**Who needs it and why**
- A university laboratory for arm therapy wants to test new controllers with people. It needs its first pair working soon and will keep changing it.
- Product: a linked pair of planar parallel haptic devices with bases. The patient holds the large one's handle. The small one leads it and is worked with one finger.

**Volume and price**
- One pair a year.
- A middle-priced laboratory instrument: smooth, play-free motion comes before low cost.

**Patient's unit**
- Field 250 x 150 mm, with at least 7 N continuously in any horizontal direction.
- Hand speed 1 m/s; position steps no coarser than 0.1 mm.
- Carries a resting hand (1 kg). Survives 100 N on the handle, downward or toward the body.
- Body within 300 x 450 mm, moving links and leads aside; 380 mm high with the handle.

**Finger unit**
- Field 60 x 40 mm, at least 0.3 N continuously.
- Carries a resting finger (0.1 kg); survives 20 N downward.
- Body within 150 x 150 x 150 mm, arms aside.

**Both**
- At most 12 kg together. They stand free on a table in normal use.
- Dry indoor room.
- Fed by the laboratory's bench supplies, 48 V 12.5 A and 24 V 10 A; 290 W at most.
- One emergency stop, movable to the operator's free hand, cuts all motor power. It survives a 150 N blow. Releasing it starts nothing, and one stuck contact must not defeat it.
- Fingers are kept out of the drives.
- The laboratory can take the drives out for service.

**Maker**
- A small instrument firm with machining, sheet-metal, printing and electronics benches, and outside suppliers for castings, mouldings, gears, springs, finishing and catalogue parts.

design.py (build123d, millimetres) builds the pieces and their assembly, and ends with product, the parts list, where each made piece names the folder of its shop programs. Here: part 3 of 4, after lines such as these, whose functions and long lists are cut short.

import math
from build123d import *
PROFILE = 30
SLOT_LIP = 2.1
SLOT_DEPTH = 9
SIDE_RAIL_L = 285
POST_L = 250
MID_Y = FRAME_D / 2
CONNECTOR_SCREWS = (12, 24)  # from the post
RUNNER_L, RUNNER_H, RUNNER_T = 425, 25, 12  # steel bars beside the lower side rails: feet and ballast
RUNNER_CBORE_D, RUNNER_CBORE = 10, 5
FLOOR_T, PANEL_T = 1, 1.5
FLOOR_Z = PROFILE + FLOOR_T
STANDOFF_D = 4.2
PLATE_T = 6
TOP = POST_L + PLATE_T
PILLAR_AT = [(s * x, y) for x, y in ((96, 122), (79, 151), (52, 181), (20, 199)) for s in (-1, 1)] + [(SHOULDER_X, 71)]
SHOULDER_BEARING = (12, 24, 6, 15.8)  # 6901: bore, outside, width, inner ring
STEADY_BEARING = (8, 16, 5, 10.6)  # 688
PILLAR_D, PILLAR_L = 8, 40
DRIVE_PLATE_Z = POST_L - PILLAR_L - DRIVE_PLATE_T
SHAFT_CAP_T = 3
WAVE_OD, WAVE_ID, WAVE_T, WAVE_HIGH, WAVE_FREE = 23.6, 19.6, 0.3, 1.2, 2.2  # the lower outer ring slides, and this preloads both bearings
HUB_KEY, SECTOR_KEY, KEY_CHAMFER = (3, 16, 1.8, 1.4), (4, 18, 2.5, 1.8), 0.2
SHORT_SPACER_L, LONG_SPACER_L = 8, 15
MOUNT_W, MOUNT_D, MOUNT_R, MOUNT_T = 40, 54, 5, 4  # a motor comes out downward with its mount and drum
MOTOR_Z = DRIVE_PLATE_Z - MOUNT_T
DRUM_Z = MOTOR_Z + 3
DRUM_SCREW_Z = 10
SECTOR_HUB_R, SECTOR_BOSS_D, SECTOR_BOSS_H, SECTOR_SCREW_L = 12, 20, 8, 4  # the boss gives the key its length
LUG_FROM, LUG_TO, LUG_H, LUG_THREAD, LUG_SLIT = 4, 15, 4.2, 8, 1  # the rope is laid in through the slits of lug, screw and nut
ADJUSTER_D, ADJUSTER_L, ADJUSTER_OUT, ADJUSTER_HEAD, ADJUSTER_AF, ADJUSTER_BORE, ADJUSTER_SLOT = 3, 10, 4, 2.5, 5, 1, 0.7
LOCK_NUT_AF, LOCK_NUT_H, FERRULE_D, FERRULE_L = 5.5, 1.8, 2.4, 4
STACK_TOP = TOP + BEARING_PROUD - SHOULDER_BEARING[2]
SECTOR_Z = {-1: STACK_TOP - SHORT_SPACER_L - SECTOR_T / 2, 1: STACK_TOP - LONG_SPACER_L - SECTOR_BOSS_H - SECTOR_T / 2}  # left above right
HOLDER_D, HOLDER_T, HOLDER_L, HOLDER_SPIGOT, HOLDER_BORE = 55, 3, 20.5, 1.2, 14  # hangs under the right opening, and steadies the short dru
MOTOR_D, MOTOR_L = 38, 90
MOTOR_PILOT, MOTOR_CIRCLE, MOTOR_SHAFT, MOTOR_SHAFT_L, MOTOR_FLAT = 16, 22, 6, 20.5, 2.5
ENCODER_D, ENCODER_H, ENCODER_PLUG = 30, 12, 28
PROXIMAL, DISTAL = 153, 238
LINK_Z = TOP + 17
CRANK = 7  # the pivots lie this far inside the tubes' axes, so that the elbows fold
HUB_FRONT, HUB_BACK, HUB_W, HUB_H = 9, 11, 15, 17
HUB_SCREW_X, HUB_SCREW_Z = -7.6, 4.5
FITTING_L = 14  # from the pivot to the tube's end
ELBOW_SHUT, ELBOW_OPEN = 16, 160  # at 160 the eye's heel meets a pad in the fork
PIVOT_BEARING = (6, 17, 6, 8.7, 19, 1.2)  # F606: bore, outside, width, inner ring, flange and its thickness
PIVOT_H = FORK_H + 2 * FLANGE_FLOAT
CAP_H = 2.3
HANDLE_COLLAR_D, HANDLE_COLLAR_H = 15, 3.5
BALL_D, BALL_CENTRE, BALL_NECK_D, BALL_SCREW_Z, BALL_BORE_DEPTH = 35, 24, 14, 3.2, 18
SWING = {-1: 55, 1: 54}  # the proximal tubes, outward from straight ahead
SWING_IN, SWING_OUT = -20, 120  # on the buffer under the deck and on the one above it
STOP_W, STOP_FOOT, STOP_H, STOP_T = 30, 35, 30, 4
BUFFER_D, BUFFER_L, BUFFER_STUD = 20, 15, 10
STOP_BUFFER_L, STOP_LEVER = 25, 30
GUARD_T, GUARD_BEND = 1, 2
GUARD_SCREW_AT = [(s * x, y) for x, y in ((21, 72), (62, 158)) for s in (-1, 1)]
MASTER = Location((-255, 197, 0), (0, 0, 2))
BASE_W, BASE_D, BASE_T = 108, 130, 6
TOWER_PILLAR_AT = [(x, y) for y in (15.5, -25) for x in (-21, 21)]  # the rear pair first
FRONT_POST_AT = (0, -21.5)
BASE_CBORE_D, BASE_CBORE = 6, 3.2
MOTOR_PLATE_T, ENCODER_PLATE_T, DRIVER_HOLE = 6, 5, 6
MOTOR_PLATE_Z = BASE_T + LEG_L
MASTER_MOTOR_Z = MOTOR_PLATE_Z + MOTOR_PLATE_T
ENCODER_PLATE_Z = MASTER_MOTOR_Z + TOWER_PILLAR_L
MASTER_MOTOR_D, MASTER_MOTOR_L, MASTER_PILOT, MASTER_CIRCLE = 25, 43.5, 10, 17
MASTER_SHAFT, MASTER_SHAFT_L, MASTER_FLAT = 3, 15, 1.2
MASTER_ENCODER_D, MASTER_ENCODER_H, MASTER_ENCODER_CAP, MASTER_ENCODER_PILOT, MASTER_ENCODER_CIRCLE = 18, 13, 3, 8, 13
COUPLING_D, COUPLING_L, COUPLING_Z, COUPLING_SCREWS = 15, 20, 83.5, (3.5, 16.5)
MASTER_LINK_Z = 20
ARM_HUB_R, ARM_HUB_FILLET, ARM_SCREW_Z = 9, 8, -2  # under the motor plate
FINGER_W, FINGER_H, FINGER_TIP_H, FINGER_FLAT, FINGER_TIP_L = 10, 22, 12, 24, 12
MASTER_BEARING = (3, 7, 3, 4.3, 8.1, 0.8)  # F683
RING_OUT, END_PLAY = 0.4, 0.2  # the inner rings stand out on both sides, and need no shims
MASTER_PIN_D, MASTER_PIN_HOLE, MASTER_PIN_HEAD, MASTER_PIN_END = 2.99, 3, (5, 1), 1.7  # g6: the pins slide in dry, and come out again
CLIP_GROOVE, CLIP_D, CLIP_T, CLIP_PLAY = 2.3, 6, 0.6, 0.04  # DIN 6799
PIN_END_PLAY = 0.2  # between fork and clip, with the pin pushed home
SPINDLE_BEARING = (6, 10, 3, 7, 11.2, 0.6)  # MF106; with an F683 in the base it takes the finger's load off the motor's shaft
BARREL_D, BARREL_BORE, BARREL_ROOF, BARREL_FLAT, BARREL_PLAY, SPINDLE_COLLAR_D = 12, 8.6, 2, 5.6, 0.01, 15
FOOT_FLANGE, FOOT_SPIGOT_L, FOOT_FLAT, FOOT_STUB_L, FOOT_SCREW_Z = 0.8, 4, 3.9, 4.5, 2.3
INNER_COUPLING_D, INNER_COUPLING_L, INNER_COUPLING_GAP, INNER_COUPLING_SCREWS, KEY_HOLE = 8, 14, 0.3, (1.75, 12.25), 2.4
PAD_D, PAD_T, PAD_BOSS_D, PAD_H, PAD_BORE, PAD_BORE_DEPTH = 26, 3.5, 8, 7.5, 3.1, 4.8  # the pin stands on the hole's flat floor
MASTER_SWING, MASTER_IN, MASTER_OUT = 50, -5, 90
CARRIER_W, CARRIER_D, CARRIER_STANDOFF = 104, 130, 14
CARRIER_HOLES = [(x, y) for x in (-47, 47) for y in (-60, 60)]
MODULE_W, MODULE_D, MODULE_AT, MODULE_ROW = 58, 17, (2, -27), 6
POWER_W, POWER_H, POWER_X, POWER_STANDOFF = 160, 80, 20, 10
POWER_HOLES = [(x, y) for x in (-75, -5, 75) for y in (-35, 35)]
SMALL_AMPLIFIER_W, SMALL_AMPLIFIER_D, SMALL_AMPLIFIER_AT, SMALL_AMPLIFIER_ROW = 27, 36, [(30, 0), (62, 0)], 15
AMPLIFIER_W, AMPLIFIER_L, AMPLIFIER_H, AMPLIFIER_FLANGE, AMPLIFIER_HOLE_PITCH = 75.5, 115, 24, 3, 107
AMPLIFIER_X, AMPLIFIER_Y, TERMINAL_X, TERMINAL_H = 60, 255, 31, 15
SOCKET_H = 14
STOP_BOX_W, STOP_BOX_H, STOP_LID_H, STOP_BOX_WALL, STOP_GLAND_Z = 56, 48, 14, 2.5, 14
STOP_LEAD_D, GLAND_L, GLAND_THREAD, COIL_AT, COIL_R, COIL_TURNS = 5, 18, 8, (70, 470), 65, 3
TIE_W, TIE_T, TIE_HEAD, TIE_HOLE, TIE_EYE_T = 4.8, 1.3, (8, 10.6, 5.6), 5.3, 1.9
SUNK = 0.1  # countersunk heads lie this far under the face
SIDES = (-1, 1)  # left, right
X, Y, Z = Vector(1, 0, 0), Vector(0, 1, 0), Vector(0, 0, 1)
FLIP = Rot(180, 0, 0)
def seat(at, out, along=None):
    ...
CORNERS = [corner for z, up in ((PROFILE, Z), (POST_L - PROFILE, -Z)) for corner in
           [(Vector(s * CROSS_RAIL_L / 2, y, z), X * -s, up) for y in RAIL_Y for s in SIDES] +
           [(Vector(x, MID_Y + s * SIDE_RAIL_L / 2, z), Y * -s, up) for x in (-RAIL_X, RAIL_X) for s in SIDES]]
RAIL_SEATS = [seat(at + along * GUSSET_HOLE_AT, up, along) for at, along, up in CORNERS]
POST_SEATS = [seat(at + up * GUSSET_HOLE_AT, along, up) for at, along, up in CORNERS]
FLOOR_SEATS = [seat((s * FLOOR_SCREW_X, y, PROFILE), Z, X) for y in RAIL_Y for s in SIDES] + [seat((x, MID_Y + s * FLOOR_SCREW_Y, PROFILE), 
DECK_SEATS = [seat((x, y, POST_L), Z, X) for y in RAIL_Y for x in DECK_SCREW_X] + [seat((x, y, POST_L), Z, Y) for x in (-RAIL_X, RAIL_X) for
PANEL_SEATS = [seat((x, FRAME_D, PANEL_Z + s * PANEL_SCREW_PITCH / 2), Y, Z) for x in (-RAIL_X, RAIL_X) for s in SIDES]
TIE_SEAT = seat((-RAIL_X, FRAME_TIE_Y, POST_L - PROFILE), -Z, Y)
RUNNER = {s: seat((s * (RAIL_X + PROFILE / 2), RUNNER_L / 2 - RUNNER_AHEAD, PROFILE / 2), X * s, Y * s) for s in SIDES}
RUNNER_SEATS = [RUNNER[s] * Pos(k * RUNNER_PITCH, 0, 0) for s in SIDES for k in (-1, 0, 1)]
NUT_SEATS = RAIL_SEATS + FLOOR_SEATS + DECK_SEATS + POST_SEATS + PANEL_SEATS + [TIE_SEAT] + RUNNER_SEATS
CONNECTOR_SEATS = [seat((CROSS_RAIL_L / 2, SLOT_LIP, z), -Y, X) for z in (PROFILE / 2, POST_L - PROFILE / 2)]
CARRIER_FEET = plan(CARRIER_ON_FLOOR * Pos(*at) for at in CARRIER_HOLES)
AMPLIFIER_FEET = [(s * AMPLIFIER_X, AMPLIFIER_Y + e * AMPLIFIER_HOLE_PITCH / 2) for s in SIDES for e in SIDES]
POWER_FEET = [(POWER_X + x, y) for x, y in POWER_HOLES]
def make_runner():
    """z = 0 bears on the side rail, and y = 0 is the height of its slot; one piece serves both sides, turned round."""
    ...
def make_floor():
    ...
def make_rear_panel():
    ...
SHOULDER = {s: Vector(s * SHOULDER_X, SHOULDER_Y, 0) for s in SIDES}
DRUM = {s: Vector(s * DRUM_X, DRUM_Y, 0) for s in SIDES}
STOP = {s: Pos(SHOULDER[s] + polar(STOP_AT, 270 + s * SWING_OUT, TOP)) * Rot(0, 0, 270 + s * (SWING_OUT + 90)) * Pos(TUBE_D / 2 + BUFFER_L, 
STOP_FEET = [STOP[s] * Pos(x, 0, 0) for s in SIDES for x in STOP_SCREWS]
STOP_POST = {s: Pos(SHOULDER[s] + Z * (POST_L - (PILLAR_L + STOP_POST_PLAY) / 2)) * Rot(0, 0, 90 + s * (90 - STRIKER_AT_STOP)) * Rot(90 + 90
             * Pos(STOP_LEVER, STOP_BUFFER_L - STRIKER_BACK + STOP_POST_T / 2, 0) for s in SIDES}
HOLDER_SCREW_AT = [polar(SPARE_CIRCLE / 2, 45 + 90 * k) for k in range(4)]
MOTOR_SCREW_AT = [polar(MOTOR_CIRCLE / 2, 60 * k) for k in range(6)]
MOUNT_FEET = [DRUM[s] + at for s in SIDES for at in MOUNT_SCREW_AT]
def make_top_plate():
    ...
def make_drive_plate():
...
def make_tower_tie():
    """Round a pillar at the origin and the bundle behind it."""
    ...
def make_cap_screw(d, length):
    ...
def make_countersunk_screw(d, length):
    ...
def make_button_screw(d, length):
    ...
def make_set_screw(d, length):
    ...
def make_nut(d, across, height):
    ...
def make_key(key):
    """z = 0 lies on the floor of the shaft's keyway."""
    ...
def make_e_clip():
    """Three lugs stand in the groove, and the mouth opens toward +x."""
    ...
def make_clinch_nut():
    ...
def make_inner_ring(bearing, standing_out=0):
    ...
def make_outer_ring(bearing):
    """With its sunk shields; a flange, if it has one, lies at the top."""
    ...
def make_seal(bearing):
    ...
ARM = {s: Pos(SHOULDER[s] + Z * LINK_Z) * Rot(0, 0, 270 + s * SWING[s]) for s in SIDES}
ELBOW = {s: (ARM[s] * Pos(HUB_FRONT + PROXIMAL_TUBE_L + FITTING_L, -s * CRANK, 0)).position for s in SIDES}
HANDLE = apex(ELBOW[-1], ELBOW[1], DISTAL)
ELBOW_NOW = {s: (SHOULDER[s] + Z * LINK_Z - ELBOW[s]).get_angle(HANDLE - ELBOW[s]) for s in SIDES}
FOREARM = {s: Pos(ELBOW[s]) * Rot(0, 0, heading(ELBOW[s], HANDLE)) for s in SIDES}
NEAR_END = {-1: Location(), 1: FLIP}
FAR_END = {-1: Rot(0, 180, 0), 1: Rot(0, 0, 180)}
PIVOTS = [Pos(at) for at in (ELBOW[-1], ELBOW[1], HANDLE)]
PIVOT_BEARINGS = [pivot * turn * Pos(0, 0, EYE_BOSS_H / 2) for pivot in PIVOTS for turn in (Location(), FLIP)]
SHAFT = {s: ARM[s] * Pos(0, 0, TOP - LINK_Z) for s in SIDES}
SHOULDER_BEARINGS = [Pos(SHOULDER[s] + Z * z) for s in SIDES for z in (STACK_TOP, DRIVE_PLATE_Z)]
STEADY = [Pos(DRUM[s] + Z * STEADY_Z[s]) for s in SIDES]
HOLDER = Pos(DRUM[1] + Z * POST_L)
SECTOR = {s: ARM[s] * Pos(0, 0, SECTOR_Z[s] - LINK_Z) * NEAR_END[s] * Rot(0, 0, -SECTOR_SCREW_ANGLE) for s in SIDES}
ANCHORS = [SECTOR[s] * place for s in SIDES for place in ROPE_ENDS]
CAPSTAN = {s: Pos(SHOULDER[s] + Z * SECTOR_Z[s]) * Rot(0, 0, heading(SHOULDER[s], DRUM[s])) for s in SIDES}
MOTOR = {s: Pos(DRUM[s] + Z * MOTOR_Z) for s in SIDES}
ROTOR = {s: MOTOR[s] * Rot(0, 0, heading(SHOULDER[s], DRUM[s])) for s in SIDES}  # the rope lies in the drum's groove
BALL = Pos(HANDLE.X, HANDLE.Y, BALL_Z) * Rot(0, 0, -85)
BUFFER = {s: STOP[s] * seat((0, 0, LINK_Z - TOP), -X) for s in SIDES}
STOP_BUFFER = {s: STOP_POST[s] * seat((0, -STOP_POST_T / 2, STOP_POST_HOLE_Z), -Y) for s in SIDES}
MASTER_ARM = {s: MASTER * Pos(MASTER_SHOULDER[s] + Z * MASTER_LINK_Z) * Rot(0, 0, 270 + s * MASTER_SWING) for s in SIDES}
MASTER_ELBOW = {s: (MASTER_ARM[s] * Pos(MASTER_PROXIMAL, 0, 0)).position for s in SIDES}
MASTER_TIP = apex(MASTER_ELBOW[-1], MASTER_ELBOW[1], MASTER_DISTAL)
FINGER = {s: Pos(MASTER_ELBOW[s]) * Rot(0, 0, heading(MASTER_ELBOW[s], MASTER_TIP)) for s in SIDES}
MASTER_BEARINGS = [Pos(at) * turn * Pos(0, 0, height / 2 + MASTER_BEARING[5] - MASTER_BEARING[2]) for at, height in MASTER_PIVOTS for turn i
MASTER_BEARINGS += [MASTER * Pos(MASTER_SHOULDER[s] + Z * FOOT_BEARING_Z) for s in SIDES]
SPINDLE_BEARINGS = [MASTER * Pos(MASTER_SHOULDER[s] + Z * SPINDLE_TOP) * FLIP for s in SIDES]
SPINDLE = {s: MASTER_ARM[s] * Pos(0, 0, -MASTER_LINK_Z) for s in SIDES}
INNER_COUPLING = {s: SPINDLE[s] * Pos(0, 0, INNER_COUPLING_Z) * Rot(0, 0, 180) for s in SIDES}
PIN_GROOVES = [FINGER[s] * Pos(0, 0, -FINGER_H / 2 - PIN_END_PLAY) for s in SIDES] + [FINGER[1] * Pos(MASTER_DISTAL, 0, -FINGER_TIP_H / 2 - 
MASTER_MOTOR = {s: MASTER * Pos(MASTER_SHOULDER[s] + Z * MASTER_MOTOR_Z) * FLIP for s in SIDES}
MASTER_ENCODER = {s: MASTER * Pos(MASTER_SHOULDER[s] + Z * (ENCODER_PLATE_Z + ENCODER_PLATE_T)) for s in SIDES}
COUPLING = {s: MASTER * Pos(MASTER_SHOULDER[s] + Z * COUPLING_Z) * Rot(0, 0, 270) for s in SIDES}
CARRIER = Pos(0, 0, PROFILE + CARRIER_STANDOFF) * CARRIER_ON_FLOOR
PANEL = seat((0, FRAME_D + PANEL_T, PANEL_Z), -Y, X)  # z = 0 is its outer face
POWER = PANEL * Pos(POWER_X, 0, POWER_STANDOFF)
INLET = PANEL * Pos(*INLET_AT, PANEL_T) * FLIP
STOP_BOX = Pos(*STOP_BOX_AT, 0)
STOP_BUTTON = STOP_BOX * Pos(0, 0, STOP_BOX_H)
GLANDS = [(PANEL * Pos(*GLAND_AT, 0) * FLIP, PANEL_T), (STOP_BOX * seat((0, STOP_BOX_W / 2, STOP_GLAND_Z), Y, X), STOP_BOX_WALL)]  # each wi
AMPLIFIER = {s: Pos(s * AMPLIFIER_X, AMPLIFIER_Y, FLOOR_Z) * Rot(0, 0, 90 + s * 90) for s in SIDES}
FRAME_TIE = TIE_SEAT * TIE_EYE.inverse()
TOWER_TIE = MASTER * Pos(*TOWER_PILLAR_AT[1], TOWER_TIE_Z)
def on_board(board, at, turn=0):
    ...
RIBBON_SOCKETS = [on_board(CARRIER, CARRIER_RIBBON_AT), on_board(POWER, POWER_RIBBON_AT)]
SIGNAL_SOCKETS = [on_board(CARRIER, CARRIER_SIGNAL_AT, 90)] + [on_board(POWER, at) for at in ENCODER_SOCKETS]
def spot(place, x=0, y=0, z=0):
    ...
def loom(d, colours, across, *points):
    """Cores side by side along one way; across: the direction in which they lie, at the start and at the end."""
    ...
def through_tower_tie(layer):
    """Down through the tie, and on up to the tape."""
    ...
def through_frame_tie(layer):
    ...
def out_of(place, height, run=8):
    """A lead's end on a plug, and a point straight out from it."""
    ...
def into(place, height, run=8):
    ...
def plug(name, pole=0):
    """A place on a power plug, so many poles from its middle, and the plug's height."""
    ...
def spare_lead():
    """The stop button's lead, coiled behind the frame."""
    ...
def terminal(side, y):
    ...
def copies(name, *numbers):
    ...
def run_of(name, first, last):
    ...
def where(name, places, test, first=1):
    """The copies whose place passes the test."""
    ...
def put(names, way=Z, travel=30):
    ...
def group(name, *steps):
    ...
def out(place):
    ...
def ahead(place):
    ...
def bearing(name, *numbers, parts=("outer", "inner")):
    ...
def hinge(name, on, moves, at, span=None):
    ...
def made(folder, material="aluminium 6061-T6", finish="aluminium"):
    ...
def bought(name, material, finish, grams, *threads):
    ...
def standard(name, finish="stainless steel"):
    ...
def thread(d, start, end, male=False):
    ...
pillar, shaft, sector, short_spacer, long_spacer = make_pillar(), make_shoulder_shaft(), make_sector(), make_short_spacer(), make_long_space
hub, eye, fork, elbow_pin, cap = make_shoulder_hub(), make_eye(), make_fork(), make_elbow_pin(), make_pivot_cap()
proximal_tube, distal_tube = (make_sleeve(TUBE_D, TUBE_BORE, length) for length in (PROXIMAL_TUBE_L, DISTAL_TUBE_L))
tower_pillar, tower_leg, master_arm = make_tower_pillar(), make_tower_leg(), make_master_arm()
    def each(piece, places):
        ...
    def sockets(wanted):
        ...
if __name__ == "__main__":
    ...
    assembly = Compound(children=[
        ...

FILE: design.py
        *each(make_set_screw(5, 8), [place * Pos(-x, 0, 8 + SLOT_LIP - SLOT_DEPTH) for place in CONNECTOR_SEATS for x in CONNECTOR_SCREWS]),  # Connector screw
        *each(make_runner(), RUNNER.values()),  # Runner
        *each(make_cap_screw(5, 14), [place * Pos(0, 0, RUNNER_T - RUNNER_CBORE) for place in RUNNER_SEATS]),  # Runner screw
        Pos(0, 0, PROFILE) * make_floor(),  # Floor-1
        PANEL * make_rear_panel(),  # Rear panel-1
        *each(make_cap_screw(5, 8), [place * Pos(0, 0, t) for places, t in ((FLOOR_SEATS, FLOOR_T), (PANEL_SEATS, PANEL_T), ([TIE_SEAT], TIE_EYE_T)) for place in places]),  # Sheet screw
        # Deck
        Pos(0, 0, POST_L) * make_top_plate(),  # Top plate-1
        *each(make_countersunk_screw(5, 12), [place * Pos(0, 0, PLATE_T - SUNK) for place in DECK_SEATS]),  # Deck screw
        Pos(0, 0, DRIVE_PLATE_Z) * make_drive_plate(),  # Drive plate-1
        *each(pillar, [Pos(x, y, POST_L - PILLAR_L / 2) for x, y in PILLAR_AT]),  # Pillar
        *each(make_countersunk_screw(4, 12), [seat((x, y, z), way) for z, way in ((TOP - SUNK, Z), (DRIVE_PLATE_Z + SUNK, -Z)) for x, y in PILLAR_AT]),  # Pillar screw
        *each(make_stop_post(), STOP_POST.values()),  # Stop post
        *each(make_buffer(STOP_BUFFER_L), STOP_BUFFER.values()),  # Stop buffer
        *each(make_buffer_stud(), STOP_BUFFER.values()),  # Stop buffer stud
        Pos(0, 0, DRIVE_PLATE_Z - GUARD_T) * make_guard(),  # Guard-1
        *each(make_button_screw(3, 8), [Pos(*at, DRIVE_PLATE_Z - GUARD_T) * FLIP for at in GUARD_SCREW_AT]),  # Guard screw
        HOLDER * make_steady_holder(),  # Steady holder-1
        *each(make_cap_screw(4, 8), [HOLDER * seat(at - Z * HOLDER_T, -Z) for at in HOLDER_SCREW_AT]),  # Holder screw
        *each(make_stop_bracket(), STOP.values()),  # Stop bracket
        *each(make_button_screw(4, 10), [place * Pos(0, 0, STOP_T) for place in STOP_FEET]),  # Stop screw
        *each(make_buffer(BUFFER_L), BUFFER.values()),  # Buffer
        *each(make_buffer_stud(), BUFFER.values()),  # Buffer stud
        *each(make_nut(6, 10, 5.2), [place * Pos(0, 0, -STOP_T) * FLIP for place in BUFFER.values()]),  # Buffer nut
        # Shoulders
        *each(make_outer_ring(SHOULDER_BEARING), SHOULDER_BEARINGS),  # Shoulder bearing outer
        *each(make_inner_ring(SHOULDER_BEARING), SHOULDER_BEARINGS),  # Shoulder bearing inner
        *each(make_seal(SHOULDER_BEARING), [place * Pos(0, 0, SHOULDER_BEARING[2] - 0.3) for place in SHOULDER_BEARINGS]),  # Shoulder bearing seal
        *each(shaft, SHAFT.values()),  # Shoulder shaft
        *each(make_key(HUB_KEY), [ARM[s] * seat(X * HUB_KEY_FLOOR, X, Z) for s in SIDES]),  # Hub key

        *each(make_key(SECTOR_KEY), [SHAFT[s] * seat((SECTOR_KEY_FLOOR, 0, SECTOR_KEY_Z[s]), X, Z) for s in SIDES]),  # Sector key
        *each(short_spacer, [Pos(SHOULDER[-1] + Z * (STACK_TOP - SHORT_SPACER_L)), Pos(SHOULDER[1] + Z * (DRIVE_PLATE_Z + SHOULDER_BEARING[2]))]),  # Short spacer
        *each(long_spacer, [Pos(SHOULDER[-1] + Z * (DRIVE_PLATE_Z + SHOULDER_BEARING[2])), Pos(SHOULDER[1] + Z * (STACK_TOP - LONG_SPACER_L))]),  # Long spacer
        *each(make_wave_washer(), [Pos(SHOULDER[s] + Z * (DRIVE_PLATE_Z + SHOULDER_BEARING[2])) for s in SIDES]),  # Wave washer
        *each(make_shaft_cap(), [Pos(SHOULDER[s] + Z * (DRIVE_PLATE_Z - SHAFT_CAP_T)) for s in SIDES]),  # Shaft cap
        *each(make_cap_screw(5, 12), [seat(SHOULDER[s] + Z * (DRIVE_PLATE_Z - SHAFT_CAP_T), -Z) for s in SIDES]),  # Shaft screw
        *each(sector, SECTOR.values()),  # Sector
        *each(make_set_screw(4, SECTOR_SCREW_L), [ARM[s] * seat((SECTOR_KEY_FLOOR + SECTOR_KEY[0] + SECTOR_SCREW_L, 0, SECTOR_Z[s] - LINK_Z), X) for s in SIDES]),  # Sector screw
        *each(make_rope_adjuster(), [place * Pos(0, 0, LUG_TO + ADJUSTER_OUT) for place in ANCHORS]),  # Rope adjuster
        *each(make_adjuster_nut(), [place * Pos(0, 0, LUG_TO) for place in ANCHORS]),  # Adjuster nut
        CAPSTAN[-1] * make_rope(-1),  # Left rope-1
        CAPSTAN[1] * make_rope(1),  # Right rope-1
        *each(make_rope_end(), ANCHORS),  # Rope end
        ROTOR[-1] * Pos(0, 0, DRUM_Z - MOTOR_Z) * make_long_drum(),  # Long drum-1
        ROTOR[1] * Pos(0, 0, DRUM_Z - MOTOR_Z) * make_short_drum(),  # Short drum-1
        *each(make_set_screw(3, 4), [ROTOR[s] * seat((MOTOR_FLAT + 4, 0, DRUM_Z - MOTOR_Z + DRUM_SCREW_Z), X) for s in SIDES]),  # Drum screw
        *each(make_outer_ring(STEADY_BEARING), STEADY),  # Steady bearing outer
        *each(make_inner_ring(STEADY_BEARING), STEADY),  # Steady bearing inner
        *each(make_seal(STEADY_BEARING), [place * Pos(0, 0, STEADY_BEARING[2] - 0.3) for place in STEADY]),  # Steady bearing seal
        *each(make_shoulder_motor(), MOTOR.values()),  # Shoulder motor
        *each(make_shoulder_rotor(), ROTOR.values()),  # Shoulder rotor
        *each(make_shoulder_encoder(), [MOTOR[s] * Pos(0, 0, -MOTOR_L) for s in SIDES]),  # Shoulder encoder
        *each(make_code_wheel(), [ROTOR[s] * Pos(0, 0, -MOTOR_L - 2) for s in SIDES]),  # Code wheel
        *each(make_motor_mount(), [Pos(DRUM[s] + Z * DRIVE_PLATE_Z) for s in SIDES]),  # Motor mount
        *each(make_cap_screw(3, 12), [MOTOR[s] * Pos(at + Z * (2 * MOUNT_T)) for s in SIDES for at in MOTOR_SCREW_AT]),  # Motor screw
        *each(make_cap_screw(4, 12), [seat(at + Z * MOTOR_Z, -Z) for at in MOUNT_FEET]),  # Mount screw
        # Slave links
        *each(hub, [ARM[s] * NEAR_END[s] for s in SIDES]),  # Shoulder hub
        *each(make_cap_screw(3, 14), [ARM[s] * NEAR_END[s] * seat((HUB_SCREW_X, HUB_W / 2, e * HUB_SCREW_Z), Y) for s in SIDES for e in SIDES]),  # Hub screw
        *each(proximal_tube, [ARM[s] * seat((HUB_FRONT, 0, 0), X) for s in SIDES]),  # Proximal tube
        *each(distal_tube, [FOREARM[s] * seat((FITTING_L, s * CRANK, 0), X) for s in SIDES]),  # Distal tube
        *each(eye, [Pos(ELBOW[s]) * Rot(0, 0, 270 + s * SWING[s]) * FAR_END[s] for s in SIDES]),  # Eye
        FOREARM[-1] * Pos(DISTAL, 0, 0) * FAR_END[-1] * make_handle_eye(),  # Handle eye-1
        *each(fork, [FOREARM[s] * NEAR_END[s] for s in SIDES] + [FOREARM[1] * Pos(DISTAL, 0, 0) * FAR_END[1]]),  # Fork
        *each(make_elbow_pad(), [FOREARM[s] * NEAR_END[s] * ELBOW_PAD_AT for s in SIDES]),  # Elbow pad
        *each(make_outer_ring(PIVOT_BEARING), PIVOT_BEARINGS),  # Pivot bearing outer
        *each(make_inner_ring(PIVOT_BEARING), PIVOT_BEARINGS),  # Pivot bearing inner
        *each(make_seal(PIVOT_BEARING), [place * Pos(0, 0, PIVOT_BEARING[2] - 0.3) for place in PIVOT_BEARINGS]),  # Pivot bearing seal
        *each(elbow_pin, [pivot * Pos(0, 0, PIVOT_H / 2) for pivot in PIVOTS[:2]]),  # Elbow pin
        BALL * Pos(0, 0, -HANDLE_COLLAR_H) * make_handle_pin(),  # Handle pin-1
        *each(cap, [pivot * FLIP * Pos(0, 0, PIVOT_H / 2) for pivot in PIVOTS]),  # Pivot cap
        *each(make_countersunk_screw(3, 8), [pivot * FLIP * Pos(0, 0, PIVOT_H / 2 + CAP_H - SUNK) for pivot in PIVOTS]),  # Pivot screw
        BALL * make_ball(),  # Ball-1
        BALL * seat((BALL_NECK_D / 2, 0, BALL_SCREW_Z), X) * make_button_screw(3, 10),  # Ball screw-1
        # Master
        MASTER * make_master_base(),  # Master base-1
        MASTER * Pos(0, 0, MOTOR_PLATE_Z) * make_motor_plate(),  # Motor plate-1
        MASTER * Pos(0, 0, ENCODER_PLATE_Z) * make_encoder_plate(),  # Encoder plate-1
        *each(tower_pillar, [MASTER * Pos(*at, MASTER_MOTOR_Z) for at in TOWER_PILLAR_AT]),  # Tower pillar
        *each(tower_leg, [MASTER * Pos(*at, BASE_T) for at in TOWER_PILLAR_AT[:2]]),  # Tower leg
        MASTER * Pos(*FRONT_POST_AT, BASE_T) * make_front_post(),  # Front post-1
        *each(make_cap_screw(3, 40), [MASTER * Pos(*at, BASE_CBORE) * FLIP for at in TOWER_PILLAR_AT[:2]]),  # Leg screw
        MASTER * Pos(*FRONT_POST_AT, BASE_CBORE) * FLIP * make_cap_screw(3, 8),  # Lower post screw-1
        MASTER * Pos(*FRONT_POST_AT, MASTER_MOTOR_Z) * make_cap_screw(3, 12),  # Upper post screw-1
        *each(make_countersunk_screw(3, 12), [MASTER * Pos(*at, ENCODER_PLATE_Z + ENCODER_PLATE_T - SUNK) for at in TOWER_PILLAR_AT] + [MASTER * Pos(*at, MOTOR_PLATE_Z + SUNK) * FLIP for at in TOWER_PILLAR_AT[2:]]),  # Tower screw
        *each(make_master_motor(), MASTER_MOTOR.values()),  # Master motor
        *each(make_master_rotor(), [MASTER_ARM[s] * seat((0, 0, MASTER_MOTOR_Z - MASTER_LINK_Z), -Z, -X) for s in SIDES]),  # Master rotor
        *each(make_countersunk_screw(2, 10), [MASTER_MOTOR[s] * Pos(at + Z * (MOTOR_PLATE_T - SUNK)) for s in SIDES for at in MASTER_MOTOR_SCREW_AT]),  # Master motor screw
        *each(make_master_encoder(), MASTER_ENCODER.values()),  # Master encoder
        *each(make_master_encoder_cap(), [place * Pos(0, 0, MASTER_ENCODER_H) for place in MASTER_ENCODER.values()]),  # Master encoder cap
        *each(make_master_encoder_shaft(), MASTER_ENCODER.values()),  # Master encoder shaft
        *each(make_cap_screw(2, 8), [MASTER_ENCODER[s] * seat(at - Z * ENCODER_PLATE_T, -Z) for s in SIDES for at in MASTER_ENCODER_SCREW_AT]),  # Encoder screw
        *each(make_coupling(COUPLING_D, COUPLING_L, 3, COUPLING_SCREWS), COUPLING.values()),  # Coupling
        *each(make_set_screw(3, 6), [COUPLING[s] * seat((MASTER_SHAFT / 2 + 6, 0, z), X) for s in SIDES for z in COUPLING_SCREWS]),  # Coupling screw
        *each(make_spindle(), SPINDLE.values()),  # Spindle
        *each(make_spindle_foot(), SPINDLE.values()),  # Spindle foot
        *each(make_set_screw(3, 3), [SPINDLE[s] * seat((-FOOT_FLAT - 3, 0, BARREL_Z + FOOT_SCREW_Z), -X) for s in SIDES]),  # Foot screw
        *each(make_coupling(INNER_COUPLING_D, INNER_COUPLING_L, 2, INNER_COUPLING_SCREWS), INNER_COUPLING.values()),  # Spindle coupling
        *each(make_set_screw(2, 2.5), [INNER_COUPLING[s] * seat((MASTER_FLAT + 2.5, 0, z), X) for s in SIDES for z in INNER_COUPLING_SCREWS]),  # Spindle coupling screw
        *each(make_outer_ring(SPINDLE_BEARING), SPINDLE_BEARINGS),  # Spindle bearing outer
        *each(make_inner_ring(SPINDLE_BEARING), SPINDLE_BEARINGS),  # Spindle bearing inner
        *each(master_arm, MASTER_ARM.values()),  # Master arm
        *each(make_set_screw(3, 4), [MASTER_ARM[s] * seat((-BARREL_FLAT - 4, 0, ARM_SCREW_Z), -X) for s in SIDES]),  # Arm screw
        FINGER[-1] * make_left_finger(),  # Left finger-1
        FINGER[1] * make_right_finger(),  # Right finger-1
        *each(make_outer_ring(MASTER_BEARING), MASTER_BEARINGS),  # Master bearing outer
        *each(make_inner_ring(MASTER_BEARING, RING_OUT), MASTER_BEARINGS),  # Master bearing inner
        *each(make_grooved_pin(PIN_END_PLAY + FINGER_H, MASTER_PIN_HEAD), PIN_GROOVES[:2]),  # Master elbow pin
        PIN_GROOVES[2] * make_grooved_pin(PIN_END_PLAY + FINGER_TIP_H + PAD_BORE_DEPTH),  # Tip pin-1
        *each(make_e_clip(), [place * Pos(0, 0, -CLIP_T) for place in PIN_GROOVES]),  # Pin clip
        Pos(MASTER_TIP + Z * (FINGER_TIP_H / 2)) * make_finger_pad(),  # Finger pad-1
        # Electronics
        CARRIER * make_carrier_board(),  # Carrier board-1
        *each(make_sleeve(STANDOFF_D, 3, CARRIER_STANDOFF), [Pos(*at, PROFILE) for at in CARRIER_FEET]),  # Carrier standoff
        POWER * make_power_board(),  # Power board-1
        *each(make_sleeve(STANDOFF_D, 3, POWER_STANDOFF), [PANEL * Pos(*at) for at in POWER_FEET]),  # Power standoff
        *each(make_button_screw(3, 6), [on_board(CARRIER, at) for at in CARRIER_HOLES] + [on_board(POWER, at) for at in POWER_HOLES]),  # Board screw
        on_board(CARRIER, MODULE_AT) * make_computer_module(),  # Computer module-1
        *each(make_small_amplifier(), [on_board(POWER, at) for at in SMALL_AMPLIFIER_AT]),  # Small amplifier
        *each(make_box_header(13), RIBBON_SOCKETS),  # Ribbon socket
        *each(make_box_header(3), SIGNAL_SOCKETS),  # Signal socket
        *each(make_socket("Supply"), sockets("Supply")),  # Supply socket
        *each(make_socket("Inlet"), sockets("Inlet")),  # Inlet socket
        *each(make_socket("Amplifier"), sockets("Amplifier")),  # Amplifier socket
        *each(make_socket("Stop"), sockets("Stop")),  # Stop socket
        *each(make_socket("Logic"), sockets("Logic")),  # Logic socket
        *each(make_socket("Motor"), sockets("Motor")),  # Motor socket
        *each(make_amplifier(), AMPLIFIER.values()),  # Amplifier
        *each(make_amplifier_terminals(), [place * Pos(TERMINAL_X, 0, AMPLIFIER_FLANGE) for place in AMPLIFIER.values()]),  # Amplifier terminals
        *each(make_clinch_nut(), [Pos(*at, PROFILE) * FLIP for at in AMPLIFIER_FEET]),  # Clinch nut
        *each(make_button_screw(4, 8), [Pos(*at, FLOOR_Z + AMPLIFIER_FLANGE) for at in AMPLIFIER_FEET]),  # Amplifier screw
        INLET * make_inlet(),  # Inlet-1
        INLET * Pos(0, 0, PANEL_T) * make_nut(16, 18, 2),  # Inlet nut-1
        STOP_BOX * make_stop_box(),  # Stop box-1
        STOP_BUTTON * FLIP * make_stop_box_lid(),  # Stop box lid-1
        STOP_BUTTON * make_stop_button(),  # Stop button-1
        STOP_BUTTON * make_stop_button_head(),  # Stop button head-1
        STOP_BUTTON * Pos(0, 0, -STOP_BOX_WALL - 4) * make_sleeve(20, 16, 4),  # Stop button nut-1
        STOP_BUTTON * make_stop_button_contacts(),  # Stop button contacts-1
        *each(make_gland(), [place for place, _ in GLANDS]),  # Gland
        *each(make_nut(12, 17, 4), [place * Pos(0, 0, -wall) * FLIP for place, wall in GLANDS]),  # Gland nut
        FRAME_TIE * make_frame_tie(),  # Frame tie-1
        TOWER_TIE * make_tower_tie(),  # Tower tie-1
    ])

    NAME = {-1: "left", 1: "right"}
    NUMBER = {-1: 1, 1: 2}
    MOTOR_UNIT = "coreless DC motor 38 x 90, 48 V, 0.2 N m, 2.4 A, 5500 rpm, with optical encoder 1000 lines"
    MASTER_MOTOR_UNIT = "coreless DC motor 25 x 43.5, 24 V, 28 mN m, 1.2 A, 9500 rpm, double shaft"
    ENCODER_UNIT = "optical encoder 18 mm, 65536 counts, 5 V, shaft 3"
    AMPLIFIER_UNIT = "servo amplifier 50 V 5 A, current mode, with screw terminals"
    BUFFER_UNIT = "rubber buffer 20 x 15, one stud M6 x 10"
    STOP_BUFFER_UNIT = "rubber buffer 20 x 25, 55 Shore A, one stud M6 x 10"
    ADJUSTER_UNIT = "slotted cable adjusting screw M3 x 10, bore 1, with its slotted lock nut"
    INLET_UNIT = "keyed round panel socket M16, 4 pins, 125 V, 5 A"
    STOP_UNIT = "latching emergency stop switch M16, mushroom 30, 2 NC, 5 A, in a table box 56 x 56 x 48"
    GLAND_UNIT = "nylon cable gland M12 x 1.5 for 3 to 6.5, with lock nut"
    ROPE = "stainless wire rope cord 0.6, 7 x 19, 320 N, prestretched, made up with two crimped ferrules"
    SEALED = ("outer", "inner", "seal")

    def slave_side(s):
        n = NUMBER[s]
        return {
            f"{NAME[s]} arm": [f"{piece}-{n}" for piece in ("Shoulder shaft", "Hub key", "Sector key", "Short spacer", "Long spacer", "Shaft cap", "Shaft screw", "Sector", "Sector screw", "Shoulder hub",
                                                           "Proximal tube", "Eye", "Elbow pin", "Pivot cap", "Pivot screw")]
            + [f"{piece}-{k}" for piece in ("Shoulder bearing inner", "Rope adjuster", "Adjuster nut", "Rope end", "Hub screw", "Pivot bearing inner") for k in (2 * n - 1, 2 * n)],
            f"{NAME[s]} forearm": [f"Fork-{n}", f"Elbow pad-{n}", f"Distal tube-{n}", *bearing("Pivot bearing", 2 * n - 1, 2 * n, parts=("outer", "seal"))]
            + (["Handle eye-1", "Handle pin-1", "Pivot cap-3", "Pivot screw-3", "Ball-1", "Ball screw-1", *copies("Pivot bearing inner", 5, 6)] if s < 0 else ["Fork-3", *bearing("Pivot bearing", 5, 6, parts=("outer", "seal"))]),
            f"{NAME[s]} rotor": [f"Shoulder rotor-{n}", f"Code wheel-{n}", f"Drum screw-{n}", f"Steady bearing inner-{n}", "Long drum-1" if s < 0 else "Short drum-1"],
        }

    def master_side(s):
        n = NUMBER[s]
        return {
            f"master {NAME[s]} arm": [f"{piece}-{n}" for piece in ("Master arm", "Arm screw", "Spindle", "Spindle foot", "Foot screw", "Spindle coupling", "Spindle bearing inner", "Master rotor", "Coupling", "Master encoder shaft")]
            + [f"{piece}-{k}" for piece in ("Coupling screw", "Spindle coupling screw", "Master bearing outer") for k in (2 * n - 1, 2 * n)] + [f"Master bearing inner-{6 + n}"],
            f"master {NAME[s]} finger": [f"Master elbow pin-{n}", f"Pin clip-{n}", *copies("Master bearing inner", 2 * n - 1, 2 * n)]
            + (["Left finger-1", *copies("Master bearing outer", 5, 6)] if s < 0 else ["Right finger-1", "Tip pin-1", "Finger pad-1", "Pin clip-3", *copies("Master bearing inner", 5, 6)]),
        }

    def swing(side, now, *angles):
        return sorted(side * (angle - now) for angle in angles)

    def pose(left, right, master_left, master_right, seconds):
        return {"move": {"left shoulder": SWING[-1] - left, "right shoulder": right - SWING[1],
                         "master left shoulder": MASTER_SWING - master_left, "master right shoulder": master_right - MASTER_SWING}, "seconds": seconds}

    def nuts(test):
        return where("Hammer nut", NUT_SEATS, test)

    def runs_along(way):
        return lambda place: abs(ahead(place).dot(way)) > 0.9

    def gussets(first):
        steps = []
        for k, way in enumerate((-Y, Y, -X, X)):
            pair = (first + 2 * k, first + 2 * k + 1)
            steps.append(put(copies("Gusset", *pair), way))
            for screws, place in [(pair, RAIL_SEATS[pair[0] - 1])] + [([n + len(CORNERS)], POST_SEATS[n - 1]) for n in pair]:
                steps.append({"put": copies("Gusset screw", *screws), "path": [out(place) * 18, way * 30]})
        return steps

    def upper_rail(name, along, way, *more):
        on_it = lambda place: runs_along(along)(place) and place.position.Z > POST_L / 2 and (place.position - Y * MID_Y).dot(way) > 0
        return [group(name, put(name), put(nuts(on_it), along, SIDE_RAIL_L + 10), *more), put("@" + name, way, 40)]

    def capstan(s):
        n, ends = NUMBER[s], (2 * NUMBER[s] - 1, 2 * NUMBER[s])
        spacers = ("Short spacer", "Long spacer")[::-s]
        return [group(f"{NAME[s]} sector", put(f"Sector-{n}"), *[put([f"Rope adjuster-{k}", f"Adjuster nut-{k}"], out(ANCHORS[k - 1]), 10) for k in ends]),
                put(f"{spacers[0]}-{n}", -Z, 60), put(f"Sector key-{n}", ahead(ARM[s]), 8), put(f"@{NAME[s]} sector", -Z, 60), put(f"Sector screw-{n}", ahead(ARM[s]), 10), put(f"{spacers[1]}-{n}", -Z, 40)]

    def motor(s):
        n = NUMBER[s]
        return [group(f"{NAME[s]} motor", put([f"{piece}-{n}" for piece in ("Shoulder motor", "Shoulder rotor", "Shoulder encoder", "Code wheel")]),
                      put(f"Motor mount-{n}"), put(run_of("Motor screw", 6 * n - 5, 6 * n), Z, 15),
                      put("Long drum-1" if s < 0 else "Short drum-1"), put(f"Drum screw-{n}", ahead(ROTOR[s]), 8)),
                put(f"@{NAME[s]} motor", -Z, 70), put(run_of("Mount screw", 4 * n - 3, 4 * n), -Z, 15)]

    def rope(s):
        """One end is laid into its slits, the rope is wound, and the other end follows; the adjusters are then screwed out until the rope has 45 N, and locked."""
        n = NUMBER[s]
        return {"put": [f"{NAME[s].title()} rope-1", *copies("Rope end", 2 * n - 1, 2 * n)], "in_place": "wound"}

    def stop(s):
        n = NUMBER[s]
        return [put([f"Buffer-{n}", f"Buffer stud-{n}"], out(BUFFER[s]), 15), put(f"Buffer nut-{n}", -out(BUFFER[s]), 12)]

    def proximal(s):
        n = NUMBER[s]
        return [put(f"Hub key-{n}", ahead(ARM[s]), 8),
                group(f"{NAME[s]} proximal link", put(f"Proximal tube-{n}"), put(f"Shoulder hub-{n}", -ahead(ARM[s])), put(f"Eye-{n}", ahead(ARM[s]))),
                put(f"@{NAME[s]} proximal link"), put(copies("Hub screw", 2 * n - 1, 2 * n), Plane(ARM[s]).y_dir * -s, 18)]

    def distal(s):
        n, pivots = NUMBER[s], (1,) if s < 0 else (2, 3)
        return [group(f"{NAME[s]} distal link", put(f"Distal tube-{n}"), put(f"Fork-{n}", -ahead(FOREARM[s])), put("Handle eye-1" if s < 0 else "Fork-3", ahead(FOREARM[s])),
                      put(f"Elbow pad-{n}", -ahead(FOREARM[s]), 15)),
                put(f"@{NAME[s]} distal link", Plane(FOREARM[s]).y_dir * s, 40),
                *[step for k in pivots for step in (put(bearing("Pivot bearing", 2 * k - 1, parts=SEALED), Z, 10), put(bearing("Pivot bearing", 2 * k, parts=SEALED), -Z, 10),
                                                    put(f"Elbow pin-{k}" if k < 3 else "Handle pin-1"), put(f"Pivot cap-{k}", -Z), put(f"Pivot screw-{k}", -Z))]]

    def master_bearings(k):
        return [put(bearing("Master bearing", 2 * k - 1), Z, 8), put(bearing("Master bearing", 2 * k), -Z, 8)]

    def master_arm_steps(s):
        n, name = NUMBER[s], f"master {NAME[s]} arm"
        back = -ahead(MASTER_ARM[s])
        return [group(name, put(f"Spindle foot-{n}"), put(f"Spindle coupling-{n}"), put(f"Spindle coupling screw-{2 * n - 1}", back, 5), put(f"Spindle-{n}"), put(f"Foot screw-{n}", back, 6),
                      put(f"Master arm-{n}"), put(f"Arm screw-{n}", back, 7), *master_bearings(n)), put("@" + name, -Z)]

    def clip(k):
        return put(f"Pin clip-{k}", -ahead(PIN_GROOVES[k - 1]), 8)

    RAINBOW = ("red", "yellow", "green", "blue", "white")  # 5 V, A, B, index, 0 V
    PAIR = ("red", "black")
    POWER_PARTS = [*copies("Small amplifier", 1, 2), "Ribbon socket-2", *run_of("Signal socket", 2, 5), "Inlet socket-1", *copies("Amplifier socket", 1, 2), "Stop socket-1", "Logic socket-1", "Motor socket-1"]

    product = {
        "name": "Master-slave pair of five-bar haptic devices",
        "yearly": 1,
        "pieces": {
            "Post": made("post", "aluminium 6063-T6", "anodised aluminium"),
            "Cross rail": made("cross_rail", "aluminium 6063-T6", "anodised aluminium"),
            "Side rail": made("side_rail", "aluminium 6063-T6", "anodised aluminium"),
            "Runner": made("runner", "mild steel", "zinc steel"),
            "Floor": made("floor", "aluminium 5052-H32"),
            "Rear panel": made("rear_panel", "aluminium 5052-H32"),
            "Top plate": made("top_plate"),
            "Drive plate": made("drive_plate"),
            "Pillar": made("pillar"),
            "Stop bracket": made("stop_bracket"),
            "Stop post": made("stop_post"),
            "Guard": made("guard", "PC", "clear"),
            "Motor mount": made("motor_mount"),
            "Steady holder": made("steady_holder", finish="black paint"),
            "Shaft cap": made("shaft_cap"),
            "Shoulder shaft": made("shoulder_shaft", "alloy steel 42CrMo4", "nickel"),
            "Short spacer": made("short_spacer"),
            "Long spacer": made("long_spacer"),
            "Sector": made("sector"),
            "Long drum": made("long_drum", "brass C360", "nickel"),
            "Short drum": made("short_drum", "brass C360", "nickel"),
            "Shoulder hub": made("shoulder_hub"),
            "Eye": made("eye"),
            "Handle eye": made("handle_eye"),
            "Fork": made("fork"),
            "Elbow pin": made("elbow_pin", "alloy steel 42CrMo4", "nickel"),
            "Handle pin": made("handle_pin", "alloy steel 42CrMo4", "nickel"),
            "Pivot cap": made("pivot_cap", "stainless steel 303", "stainless steel"),
            "Ball": made("ball", "acetal (POM)", "black plastic"),
            "Master base": made("master_base"),
            "Motor plate": made("motor_plate"),
            "Encoder plate": made("encoder_plate"),
            "Tower pillar": made("tower_pillar"),
            "Tower leg": made("tower_leg"),
            "Front post": made("front_post"),
            "Spindle": made("spindle", "stainless steel 303", "stainless steel"),
            "Spindle foot": made("spindle_foot", "stainless steel 303", "stainless steel"),
            "Master arm": made("master_arm"),
            "Left finger": made("left_finger"),
            "Right finger": made("right_finger"),
            "Finger pad": made("finger_pad", "acrylic", "white plastic"),
            "Carrier board": made("carrier_board", "FR4", "green plastic"),
            "Power board": made("power_board", "FR4", "green plastic"),
            "Gusset": bought("gusset bracket 50 x 50 x 20 for profile 30", "aluminium", "anodised aluminium", 33),
            "Hammer nut": bought("hammer nut with spring leaf for profile 30, slot 8, M5, steel", "mild steel", "zinc steel", 3.8, thread(5, [0, 0, 1.6], [0, 0, -4.2])),
            "Slot connector": bought("slot connector 34 long for profile 30, slot 8, two M5", "mild steel", "zinc steel", 18, *[thread(5, [-x, 0, 1.6], [-x, 0, -4.2]) for x in CONNECTOR_SCREWS]),
            "Proximal tube": bought("carbon fibre tube 14 x 12, twill, cut to 129.8", "carbon fibre", "#1c1b1a plastic", 8.2),
            "Distal tube": bought("carbon fibre tube 14 x 12, twill, cut to 210", "carbon fibre", "#1c1b1a plastic", 13.3),
            "Buffer": bought(BUFFER_UNIT, "rubber NR", "black rubber", 4.7),
            "Buffer stud": bought(BUFFER_UNIT, "mild steel", "blackened steel", 7, thread(6, [0, 0, 0], [0, 0, -BUFFER_STUD], True)),
            **{f"{name} {part}": bought(unit, material, finish, grams) for name, unit, masses in
               (("Shoulder bearing", "ball bearing 6901-2RZ, 12 x 24 x 6, non-contact seals", (7, 3.8, 0.04)), ("Steady bearing", "ball bearing 688-2RZ, 8 x 16 x 5, non-contact seals", (2.6, 1.4, 0.02)),
                ("Pivot bearing", "flanged ball bearing F606-2RZ, 6 x 17 x 6, non-contact seals", (5, 1.5, 0.02)))
               for part, material, finish, grams in zip(SEALED, ("steel", "steel", "rubber NBR"), ("steel", "steel", "black rubber"), masses)},
            "Master bearing outer": bought("flanged ball bearing F683-ZZ with extended inner ring, 3 x 7 x 3", "steel", "steel", 0.37),
            "Master bearing inner": bought("flanged ball bearing F683-ZZ with extended inner ring, 3 x 7 x 3", "steel", "steel", 0.2),
            "Spindle bearing outer": bought("flanged ball bearing MF106-ZZ, 6 x 10 x 3", "steel", "steel", 0.55),
            "Spindle bearing inner": bought("flanged ball bearing MF106-ZZ, 6 x 10 x 3", "steel", "steel", 0.24),
            "Wave washer": {**bought(f"wave spring washer for bearing 6901, {WAVE_OD} x {WAVE_ID} x {WAVE_T}, free height {WAVE_FREE}, 35 N", "spring steel", "bright steel", 0.32), "flexible": True},
            "Stop buffer": bought(STOP_BUFFER_UNIT, "rubber NR", "black rubber", 8.3),
            "Stop buffer stud": bought(STOP_BUFFER_UNIT, "mild steel", "blackened steel", 7, thread(6, [0, 0, 0], [0, 0, -BUFFER_STUD], True)),

            "Elbow pad": bought("polyurethane rubber strip 7 x 14, 95 Shore A, cut to 11", "polyurethane rubber", "#e6e1d2 rubber", 1.2),
            "Hub key": bought("square-ended parallel key DIN6885 B 3 x 3 x 16, steel C45", "steel C45", "bright steel", 1.13),
            "Sector key": bought("square-ended parallel key DIN6885 B 4 x 4 x 18, steel C45", "steel C45", "bright steel", 2.2),
            "Frame tie": bought("nylon tie with a screw eye M5, 4.8 wide, trimmed", "PA6", "natural white nylon", 1.5),
            "Tower tie": {**bought("nylon tie 2.5 wide, trimmed", "PA6", "black plastic", 0.3), "flexible": True},
            "Master elbow pin": bought("headed hinge pin 3 g6 x 21.2 with a groove for a clip, brass", "brass", "brass", 1.5),
            "Tip pin": bought("hinge pin 3 g6 x 17 with a groove for a clip, stainless steel", "stainless steel", "stainless steel", 1),
            "Rope adjuster": bought(ADJUSTER_UNIT, "brass", "brass", 0.8, thread(ADJUSTER_D, [0, 0, 0], [0, 0, -ADJUSTER_L], True)),
            "Adjuster nut": bought(ADJUSTER_UNIT, "brass", "brass", 0.3, thread(ADJUSTER_D, [0, 0, 0], [0, 0, LOCK_NUT_H])),
            "Left rope": {**bought(ROPE, "stainless steel", "stainless steel", 0.6), "flexible": True},
            "Right rope": {**bought(ROPE, "stainless steel", "stainless steel", 0.6), "flexible": True},
            "Rope end": bought(ROPE, "stainless steel", "stainless steel", 0.2),
            "Shoulder motor": bought(MOTOR_UNIT, "steel", "black paint", 420, *[thread(3, at, at - Z * 5.5) for at in MOTOR_SCREW_AT]),
            "Shoulder rotor": bought(MOTOR_UNIT, "steel", "steel", 130),
            "Shoulder encoder": bought(MOTOR_UNIT, "PBT", "black plastic", 14),
            "Code wheel": bought(MOTOR_UNIT, "aluminium", "aluminium", 1.5),
            "Master motor": bought(MASTER_MOTOR_UNIT, "steel", "black paint", 92, *[thread(2, at, at - Z * 5) for at in MASTER_MOTOR_SCREW_AT]),
            "Master rotor": bought(MASTER_MOTOR_UNIT, "steel", "steel", 23),
            "Master encoder": bought(ENCODER_UNIT, "aluminium", "#d5dde2 paint", 9, *[thread(2, at, at + Z * 4) for at in MASTER_ENCODER_SCREW_AT]),
            "Master encoder cap": bought(ENCODER_UNIT, "aluminium", "#2b2428 paint", 2),
            "Master encoder shaft": bought(ENCODER_UNIT, "stainless steel", "stainless steel", 1.8),
            "Coupling": bought("slit beam coupling 15 x 20, bores 3 and 3", "aluminium", "aluminium", 8, *[thread(3, [COUPLING_D / 2, 0, z], [MASTER_SHAFT / 2, 0, z]) for z in COUPLING_SCREWS]),
            "Spindle coupling": bought("slit beam coupling 8 x 14, bores 3 and 3, 0.1 N m, offset 0.1, end float 0.2", "aluminium", "aluminium", 1.4,
                                       *[thread(2, [INNER_COUPLING_D / 2, 0, z], [MASTER_SHAFT / 2, 0, z]) for z in INNER_COUPLING_SCREWS]),
            "Computer module": bought("computer-on-module 58 x 17, ARM, 3.3 V 1.5 W", "FR4", "#26282b plastic", 4.5),
            "Small amplifier": bought("servo amplifier module 24 V 2 A, current mode", "FR4", "green plastic", 7),
            "Ribbon socket": bought("box header 26 pins with keyed ribbon plug, 1 A", "PBT", "#8fa6bd plastic", 7),
            "Signal socket": bought("box header 6 pins with keyed plug, 1 A", "PBT", "black plastic", 2.4),
            "Supply socket": bought("pluggable terminal block 2 poles 5.08 with keyed plug, 12 A", "PA6", "green plastic", 4.5),
            "Inlet socket": bought("pluggable terminal block 4 poles 5.08 with keyed plug, 12 A", "PA6", "green plastic", 8.5),
            "Amplifier socket": bought("pluggable terminal block 2 poles 7.62 with keyed plug, 12 A", "PA6", "green plastic", 5),
            "Stop socket": bought("pluggable terminal block 4 poles 3.81 with keyed plug, 8 A", "PA6", "green plastic", 4),
            "Logic socket": bought("header PH 2 poles 2.0 with keyed crimp plug, 2 A", "PA6", "natural white nylon", 0.3),
            "Motor socket": bought("header XH 4 poles 2.5 with keyed crimp plug, 3 A", "PA6", "natural white nylon", 0.8),
            "Amplifier": bought(AMPLIFIER_UNIT, "aluminium", "dark grey paint", 180),
            "Amplifier terminals": bought(AMPLIFIER_UNIT, "PA6", "green plastic", 24),
            "Inlet": bought(INLET_UNIT, "zinc", "nickel", 12, thread(16, [0, 0, 0], [0, 0, 11.5], True)),
            "Inlet nut": bought(INLET_UNIT, "brass", "nickel", 1.4, thread(16, [0, 0, 0], [0, 0, 2])),
            "Gland": bought(GLAND_UNIT, "PA6", "grey plastic", 3.3, thread(12, [0, 0, 0], [0, 0, -GLAND_THREAD], True)),
            "Gland nut": bought(GLAND_UNIT, "PA6", "grey plastic", 0.6, thread(12, [0, 0, 0], [0, 0, 4])),
            "Stop box": bought(STOP_UNIT, "ABS", "grey plastic", 32),
            "Stop box lid": bought(STOP_UNIT, "ABS", "yellow plastic", 19),
            "Stop button": bought(STOP_UNIT, "PA6", "black plastic", 5, thread(16, [0, 0, -0.5], [0, 0, -9.5], True)),
            "Stop button head": bought(STOP_UNIT, "PA6", "red plastic", 6),
            "Stop button nut": bought(STOP_UNIT, "PA6", "grey plastic", 0.6, thread(16, [0, 0, 0], [0, 0, 4])),
            "Stop button contacts": bought(STOP_UNIT, "PA6", "grey plastic", 5),
            "Gusset screw": standard("ISO4762 M5x14"),
            "Runner screw": standard("ISO4762 M5x14"),
            "Connector screw": standard("ISO4026 M5x8", "blackened steel"),
            "Sheet screw": standard("ISO4762 M5x8"),
            "Deck screw": standard("ISO10642 M5x12"),
            "Pillar screw": standard("ISO10642 M4x12"),
            "Stop screw": standard("ISO7380 M4x10"),
            "Guard screw": standard("ISO7380 M3x8"),
            "Buffer nut": standard("ISO4032 M6"),
            "Shaft screw": standard("ISO4762 M5x12"),
            "Sector screw": standard("ISO4026 M4x4"),
            "Holder screw": standard("ISO4762 M4x8"),
            "Mount screw": standard("ISO4762 M4x12"),
            "Pin clip": standard("DIN6799 2.3", "blackened steel"),
            "Drum screw": standard("ISO4026 M3x4"),
            "Motor screw": standard("ISO4762 M3x12"),
            "Hub screw": standard("ISO4762 M3x14"),
            "Pivot screw": standard("ISO10642 M3x8"),
            "Ball screw": standard("ISO7380 M3x10", "brass"),
            "Leg screw": standard("ISO4762 M3x40"),
            "Lower post screw": standard("ISO4762 M3x8"),
            "Upper post screw": standard("ISO4762 M3x12"),
            "Tower screw": standard("ISO10642 M3x12"),
            "Master motor screw": standard("ISO10642 M2x10"),
            "Encoder screw": standard("ISO4762 M2x8"),
            "Coupling screw": standard("ISO4026 M3x6"),
            "Arm screw": standard("ISO4026 M3x4"),
            "Foot screw": standard("ISO4026 M3x3"),
            "Spindle coupling screw": standard("ISO4026 M2x2.5"),
            "Carrier standoff": standard("STANDOFF M3x14", "blackened steel"),
            "Power standoff": standard("STANDOFF M3x10", "zinc steel"),
            "Board screw": standard("ISO7380 M3x6"),
            "Clinch nut": standard("CLINCH M4", "zinc steel"),
            "Amplifier screw": standard("ISO7380 M4x8"),
        },
        "bodies": {"frame": ["Top plate-1"], **slave_side(-1), **slave_side(1), **master_side(-1), **master_side(1)},
        "joins": [
            # Retaining compound of medium strength, which a puller still parts
            *[[ring, "Top plate-1", "glue"] for ring in ("Shoulder bearing outer-1", "Shoulder bearing outer-3", "Steady bearing outer-1")],
            ["Steady bearing outer-2", "Steady holder-1", "glue"],
            *[[f"Hub key-{n}", f"Shoulder shaft-{n}", "glue"] for n in (1, 2)],
            *[[f"Pivot bearing outer-{k}", f"Fork-{(k + 1) // 2}", "glue"] for k in range(1, 7)],
            *[[f"Master bearing outer-{k}", ("Master arm-1", "Master arm-2", "Left finger-1")[(k - 1) // 2], "glue"] for k in range(1, 7)],
            *[[f"Master bearing outer-{k}", "Master base-1", "glue"] for k in (7, 8)],
            *[[f"Spindle bearing outer-{n}", "Motor plate-1", "glue"] for n in (1, 2)],
            # Epoxy
            *[[f"Proximal tube-{n}", f"{fitting}-{n}", "glue"] for n in (1, 2) for fitting in ("Shoulder hub", "Eye")],
            *[[f"Distal tube-{n}", fitting, "glue"] for n, fitting in ((1, "Fork-1"), (1, "Handle eye-1"), (2, "Fork-2"), (2, "Fork-3"))],
            ["Tip pin-1", "Finger pad-1", "glue"],
            # The rest
            *[[f"Elbow pad-{n}", f"Fork-{n}", "glue"] for n in (1, 2)],
            *[[f"Pin clip-{k}", pin, "snap"] for k, pin in enumerate(("Master elbow pin-1", "Master elbow pin-2", "Tip pin-1"), 1)],
            ["Tower tie-1", "Tower pillar-2", "tie"],
            *[[f"Shoulder hub-{n}", f"Shoulder shaft-{n}", "clamp"] for n in (1, 2)],
            *[[copy, "Floor-1", "press"] for copy in run_of("Carrier standoff", 1, 4) + run_of("Clinch nut", 1, 4)],
            *[[copy, "Rear panel-1", "press"] for copy in run_of("Power standoff", 1, 6)],
            *[[copy, "Carrier board-1", "solder"] for copy in ("Computer module-1", "Ribbon socket-1", "Signal socket-1", "Supply socket-1")],
            *[[copy, "Power board-1", "solder"] for copy in POWER_PARTS],
        ],
        "joints": [joint for s in SIDES for joint in (
            hinge(f"{NAME[s]} shoulder", "frame", f"{NAME[s]} arm", SHOULDER[s] + Z * TOP, swing(s, SWING[s], SWING_IN, SWING_OUT)),
            hinge(f"{NAME[s]} elbow", f"{NAME[s]} arm", f"{NAME[s]} forearm", ELBOW[s], swing(s, ELBOW_NOW[s], ELBOW_SHUT, ELBOW_OPEN)),
            hinge(f"{NAME[s]} motor", "frame", f"{NAME[s]} rotor", MOTOR[s].position),
            hinge(f"master {NAME[s]} shoulder", "frame", f"master {NAME[s]} arm", MASTER_MOTOR[s].position, swing(s, MASTER_SWING, MASTER_IN, MASTER_OUT)),
            hinge(f"master {NAME[s]} elbow", f"master {NAME[s]} arm", f"master {NAME[s]} finger", MASTER_ELBOW[s]))],
        "loops": [{"between": ["left forearm", "right forearm"], "at": HANDLE, "axis": [0, 0, 1]},
                  {"between": ["master left finger", "master right finger"], "at": MASTER_TIP, "axis": [0, 0, 1]}],
        "stops": [{"joint": f"{NAME[s]} shoulder", "at": s * (limit - SWING[s]), "between": [f"{piece}-{NUMBER[s]}" for piece in pair]}
                  for s in SIDES for limit, pair in ((SWING_OUT, ("Proximal tube", "Buffer")), (SWING_IN, ("Sector", "Stop buffer")))]
        + [{"joint": f"{NAME[s]} elbow", "at": s * (ELBOW_OPEN - ELBOW_NOW[s]), "between": [f"Eye-{NUMBER[s]}", f"Elbow pad-{NUMBER[s]}"]} for s in SIDES],
        "couples": [{"follows": f"{NAME[s]} motor", "drive": f"{NAME[s]} shoulder", "between": [drum, f"Sector-{NUMBER[s]}"], "belt": rope, "crossed": True}
                    for s, drum, rope in ((-1, "Long drum-1", "Left rope-1"), (1, "Short drum-1", "Right rope-1"))],
        # Slave: 0.2 N m continuous and 0.42 N m at the amplifier's 5 A, times 7.3. Master: 23.4 mN m/A at 1.2 A and 2 A, direct.
        "drives": [{"joint": f"{NAME[s]} shoulder", "by": [f"Shoulder motor-{NUMBER[s]}", f"Shoulder rotor-{NUMBER[s]}"], "rated": 1.45, "peak": 3, "speed": 4500, "brake": False} for s in SIDES]
        + [{"joint": f"master {NAME[s]} shoulder", "by": [f"Master motor-{NUMBER[s]}", f"Master rotor-{NUMBER[s]}"], "rated": 0.028, "peak": 0.047, "speed": 57000, "brake": False} for s in SIDES],
        "tools": [{"on": "Ball-1", "at": spot(BALL, z=BALL_CENTRE), "payload_kg": 1}, {"on": "Finger pad-1", "at": MASTER_TIP + Z * (FINGER_TIP_H / 2 + PAD_H), "payload_kg": 0.1}],
        "carries": [{"on": ["Ball-1"], "newtons": 10}, {"on": ["Finger pad-1"], "newtons": 1}],  # a resting hand and a resting finger
        #   48 V -> fuse 5 A -> both stop relays in series -> soft start -> diode -> two amplifiers 50 V 5 A (red and black pairs) -> the slave's motors (red and black pairs).
        #     What the motors give back goes into a brake resistor of 15 ohms, from 49.5 V on; after a stop it empties the rail and brakes the arms.
        #   24 V -> fuse 4 A -> both stop relays in series -> soft start -> two amplifier modules 24 V 2 A on the power board -> the master's motors (thin red and black pairs).
        #     Each rail charges through a PTC, which a MOSFET then bridges. More than 4 A at 48 V or 2 A at 24 V shuts the MOSFET until the power is switched on anew, and is left on the PTC; the fuses back this up.
        #   24 V -> fuse 1 A -> green cable -> carrier: 5 V 1.5 A for encoders and counters, 3.3 V for the computer module.
        # Each of the stop button's two contacts (black lead, four cores) holds one relay, and either relay cuts both motor rails. The ribbon tells the computer of each relay and of the
        # 48 V rail; it then stops kicking the carrier's watchdog, which drops the amplifiers' enable, so that releasing the button starts nothing and a stuck relay is found.
        # The carrier's other sockets are spare.
        # Encoders: slave (grey cables) and master (rainbow ribbons) -> power board -> grey ribbon -> the carrier's four counters.
        # Set values and enable: carrier -> yellow, orange and blue leads -> large amplifiers; carrier -> grey ribbon -> amplifier modules.
        "cables": [
            *loom(1.8, ("orange", "black"), (X, X), *out_of(INLET * Pos(0, 2.7, 0) * FLIP, 12), (-72, 300, 97), (-57, 296, 98), *into(*plug("inlet", -1))),
            *loom(1.8, PAIR, (X, X), *out_of(INLET * Pos(0, -2.7, 0) * FLIP, 12), (-72, 294, 108), (-48, 290, 106), *into(*plug("inlet", 1))),
            *loom(STOP_LEAD_D, ("black",), (Z, X), *out_of(*plug("stop"), 12), (-63, 289, 147), *[spot(GLANDS[0][0], z=z) for z in (-40, -GLAND_THREAD, GLAND_L, 35)], (-72, 410, 110), (-40, 425, 30),
                  *spare_lead(), (140, 520, 12), (215, 440, STOP_LEAD_D / 2), *[spot(GLANDS[1][0], z=z) for z in (50, GLAND_L, -GLAND_THREAD)], spot(STOP_BUTTON, 4.4, 6.75, -33)),
            *[core for s in SIDES for core in (
                *loom(2, PAIR, (X, X), *out_of(*plug(f"{NAME[s]} amplifier")), (12 * s - 8, 288, 84), *into(terminal(s, 20), TERMINAL_H, 14)),
                *loom(2, PAIR, (X, X), *out_of(terminal(s, -5), TERMINAL_H, 20), (s * 29, 222, 106), *into(MOTOR[s] * seat((0, MOTOR_D / 2, 6 - MOTOR_L), Y), 3, 14)),
                *loom(3.5, ("grey",), (X, X), *out_of(MOTOR[s] * seat((0, ENCODER_PLUG, -MOTOR_L - ENCODER_H / 2), Y), 0, 10), (56 + 12 * s, 240, 125), *into(SIGNAL_SOCKETS[2 + NUMBER[s]], SOCKET_H, 22)),
                *loom(1.3, RAINBOW, (X, X), *out_of(MASTER_ENCODER[s] * seat((0, MASTER_ENCODER_D / 2, 6), Y + Z), 0, 8), spot(MASTER, 8 + 9 * s, 29 + 2 * s, 114), spot(TOWER_TIE, -1, 11 + s, 18),
                      *through_tower_tie(1.3 + 0.65 * s), (-147, 231 - s, 159), (-128, 238 - s, 171), *through_frame_tie(1.3 + 0.65 * s), (16 + 9 * s, 282 + 2 * s, 182),
                      *into(SIGNAL_SOCKETS[NUMBER[s]], SOCKET_H, 20)),
                *loom(1.3, PAIR, (X, X), *out_of(MASTER_MOTOR[s] * seat((0, -MASTER_MOTOR_D / 2, 4 - MASTER_MOTOR_L), -Y), 2, 6), spot(TOWER_TIE, -5 + s, 8, 12 - s),
                      *through_tower_tie(-1.3 + 0.65 * s), (-144, 232 - s, 140), (-124, 236 - s, 146), *through_frame_tie(-1.3 + 0.65 * s), (-20 + 4 * s, 294 + 2 * s, 172),
                      *into(*plug("master motors", s), 14)))],
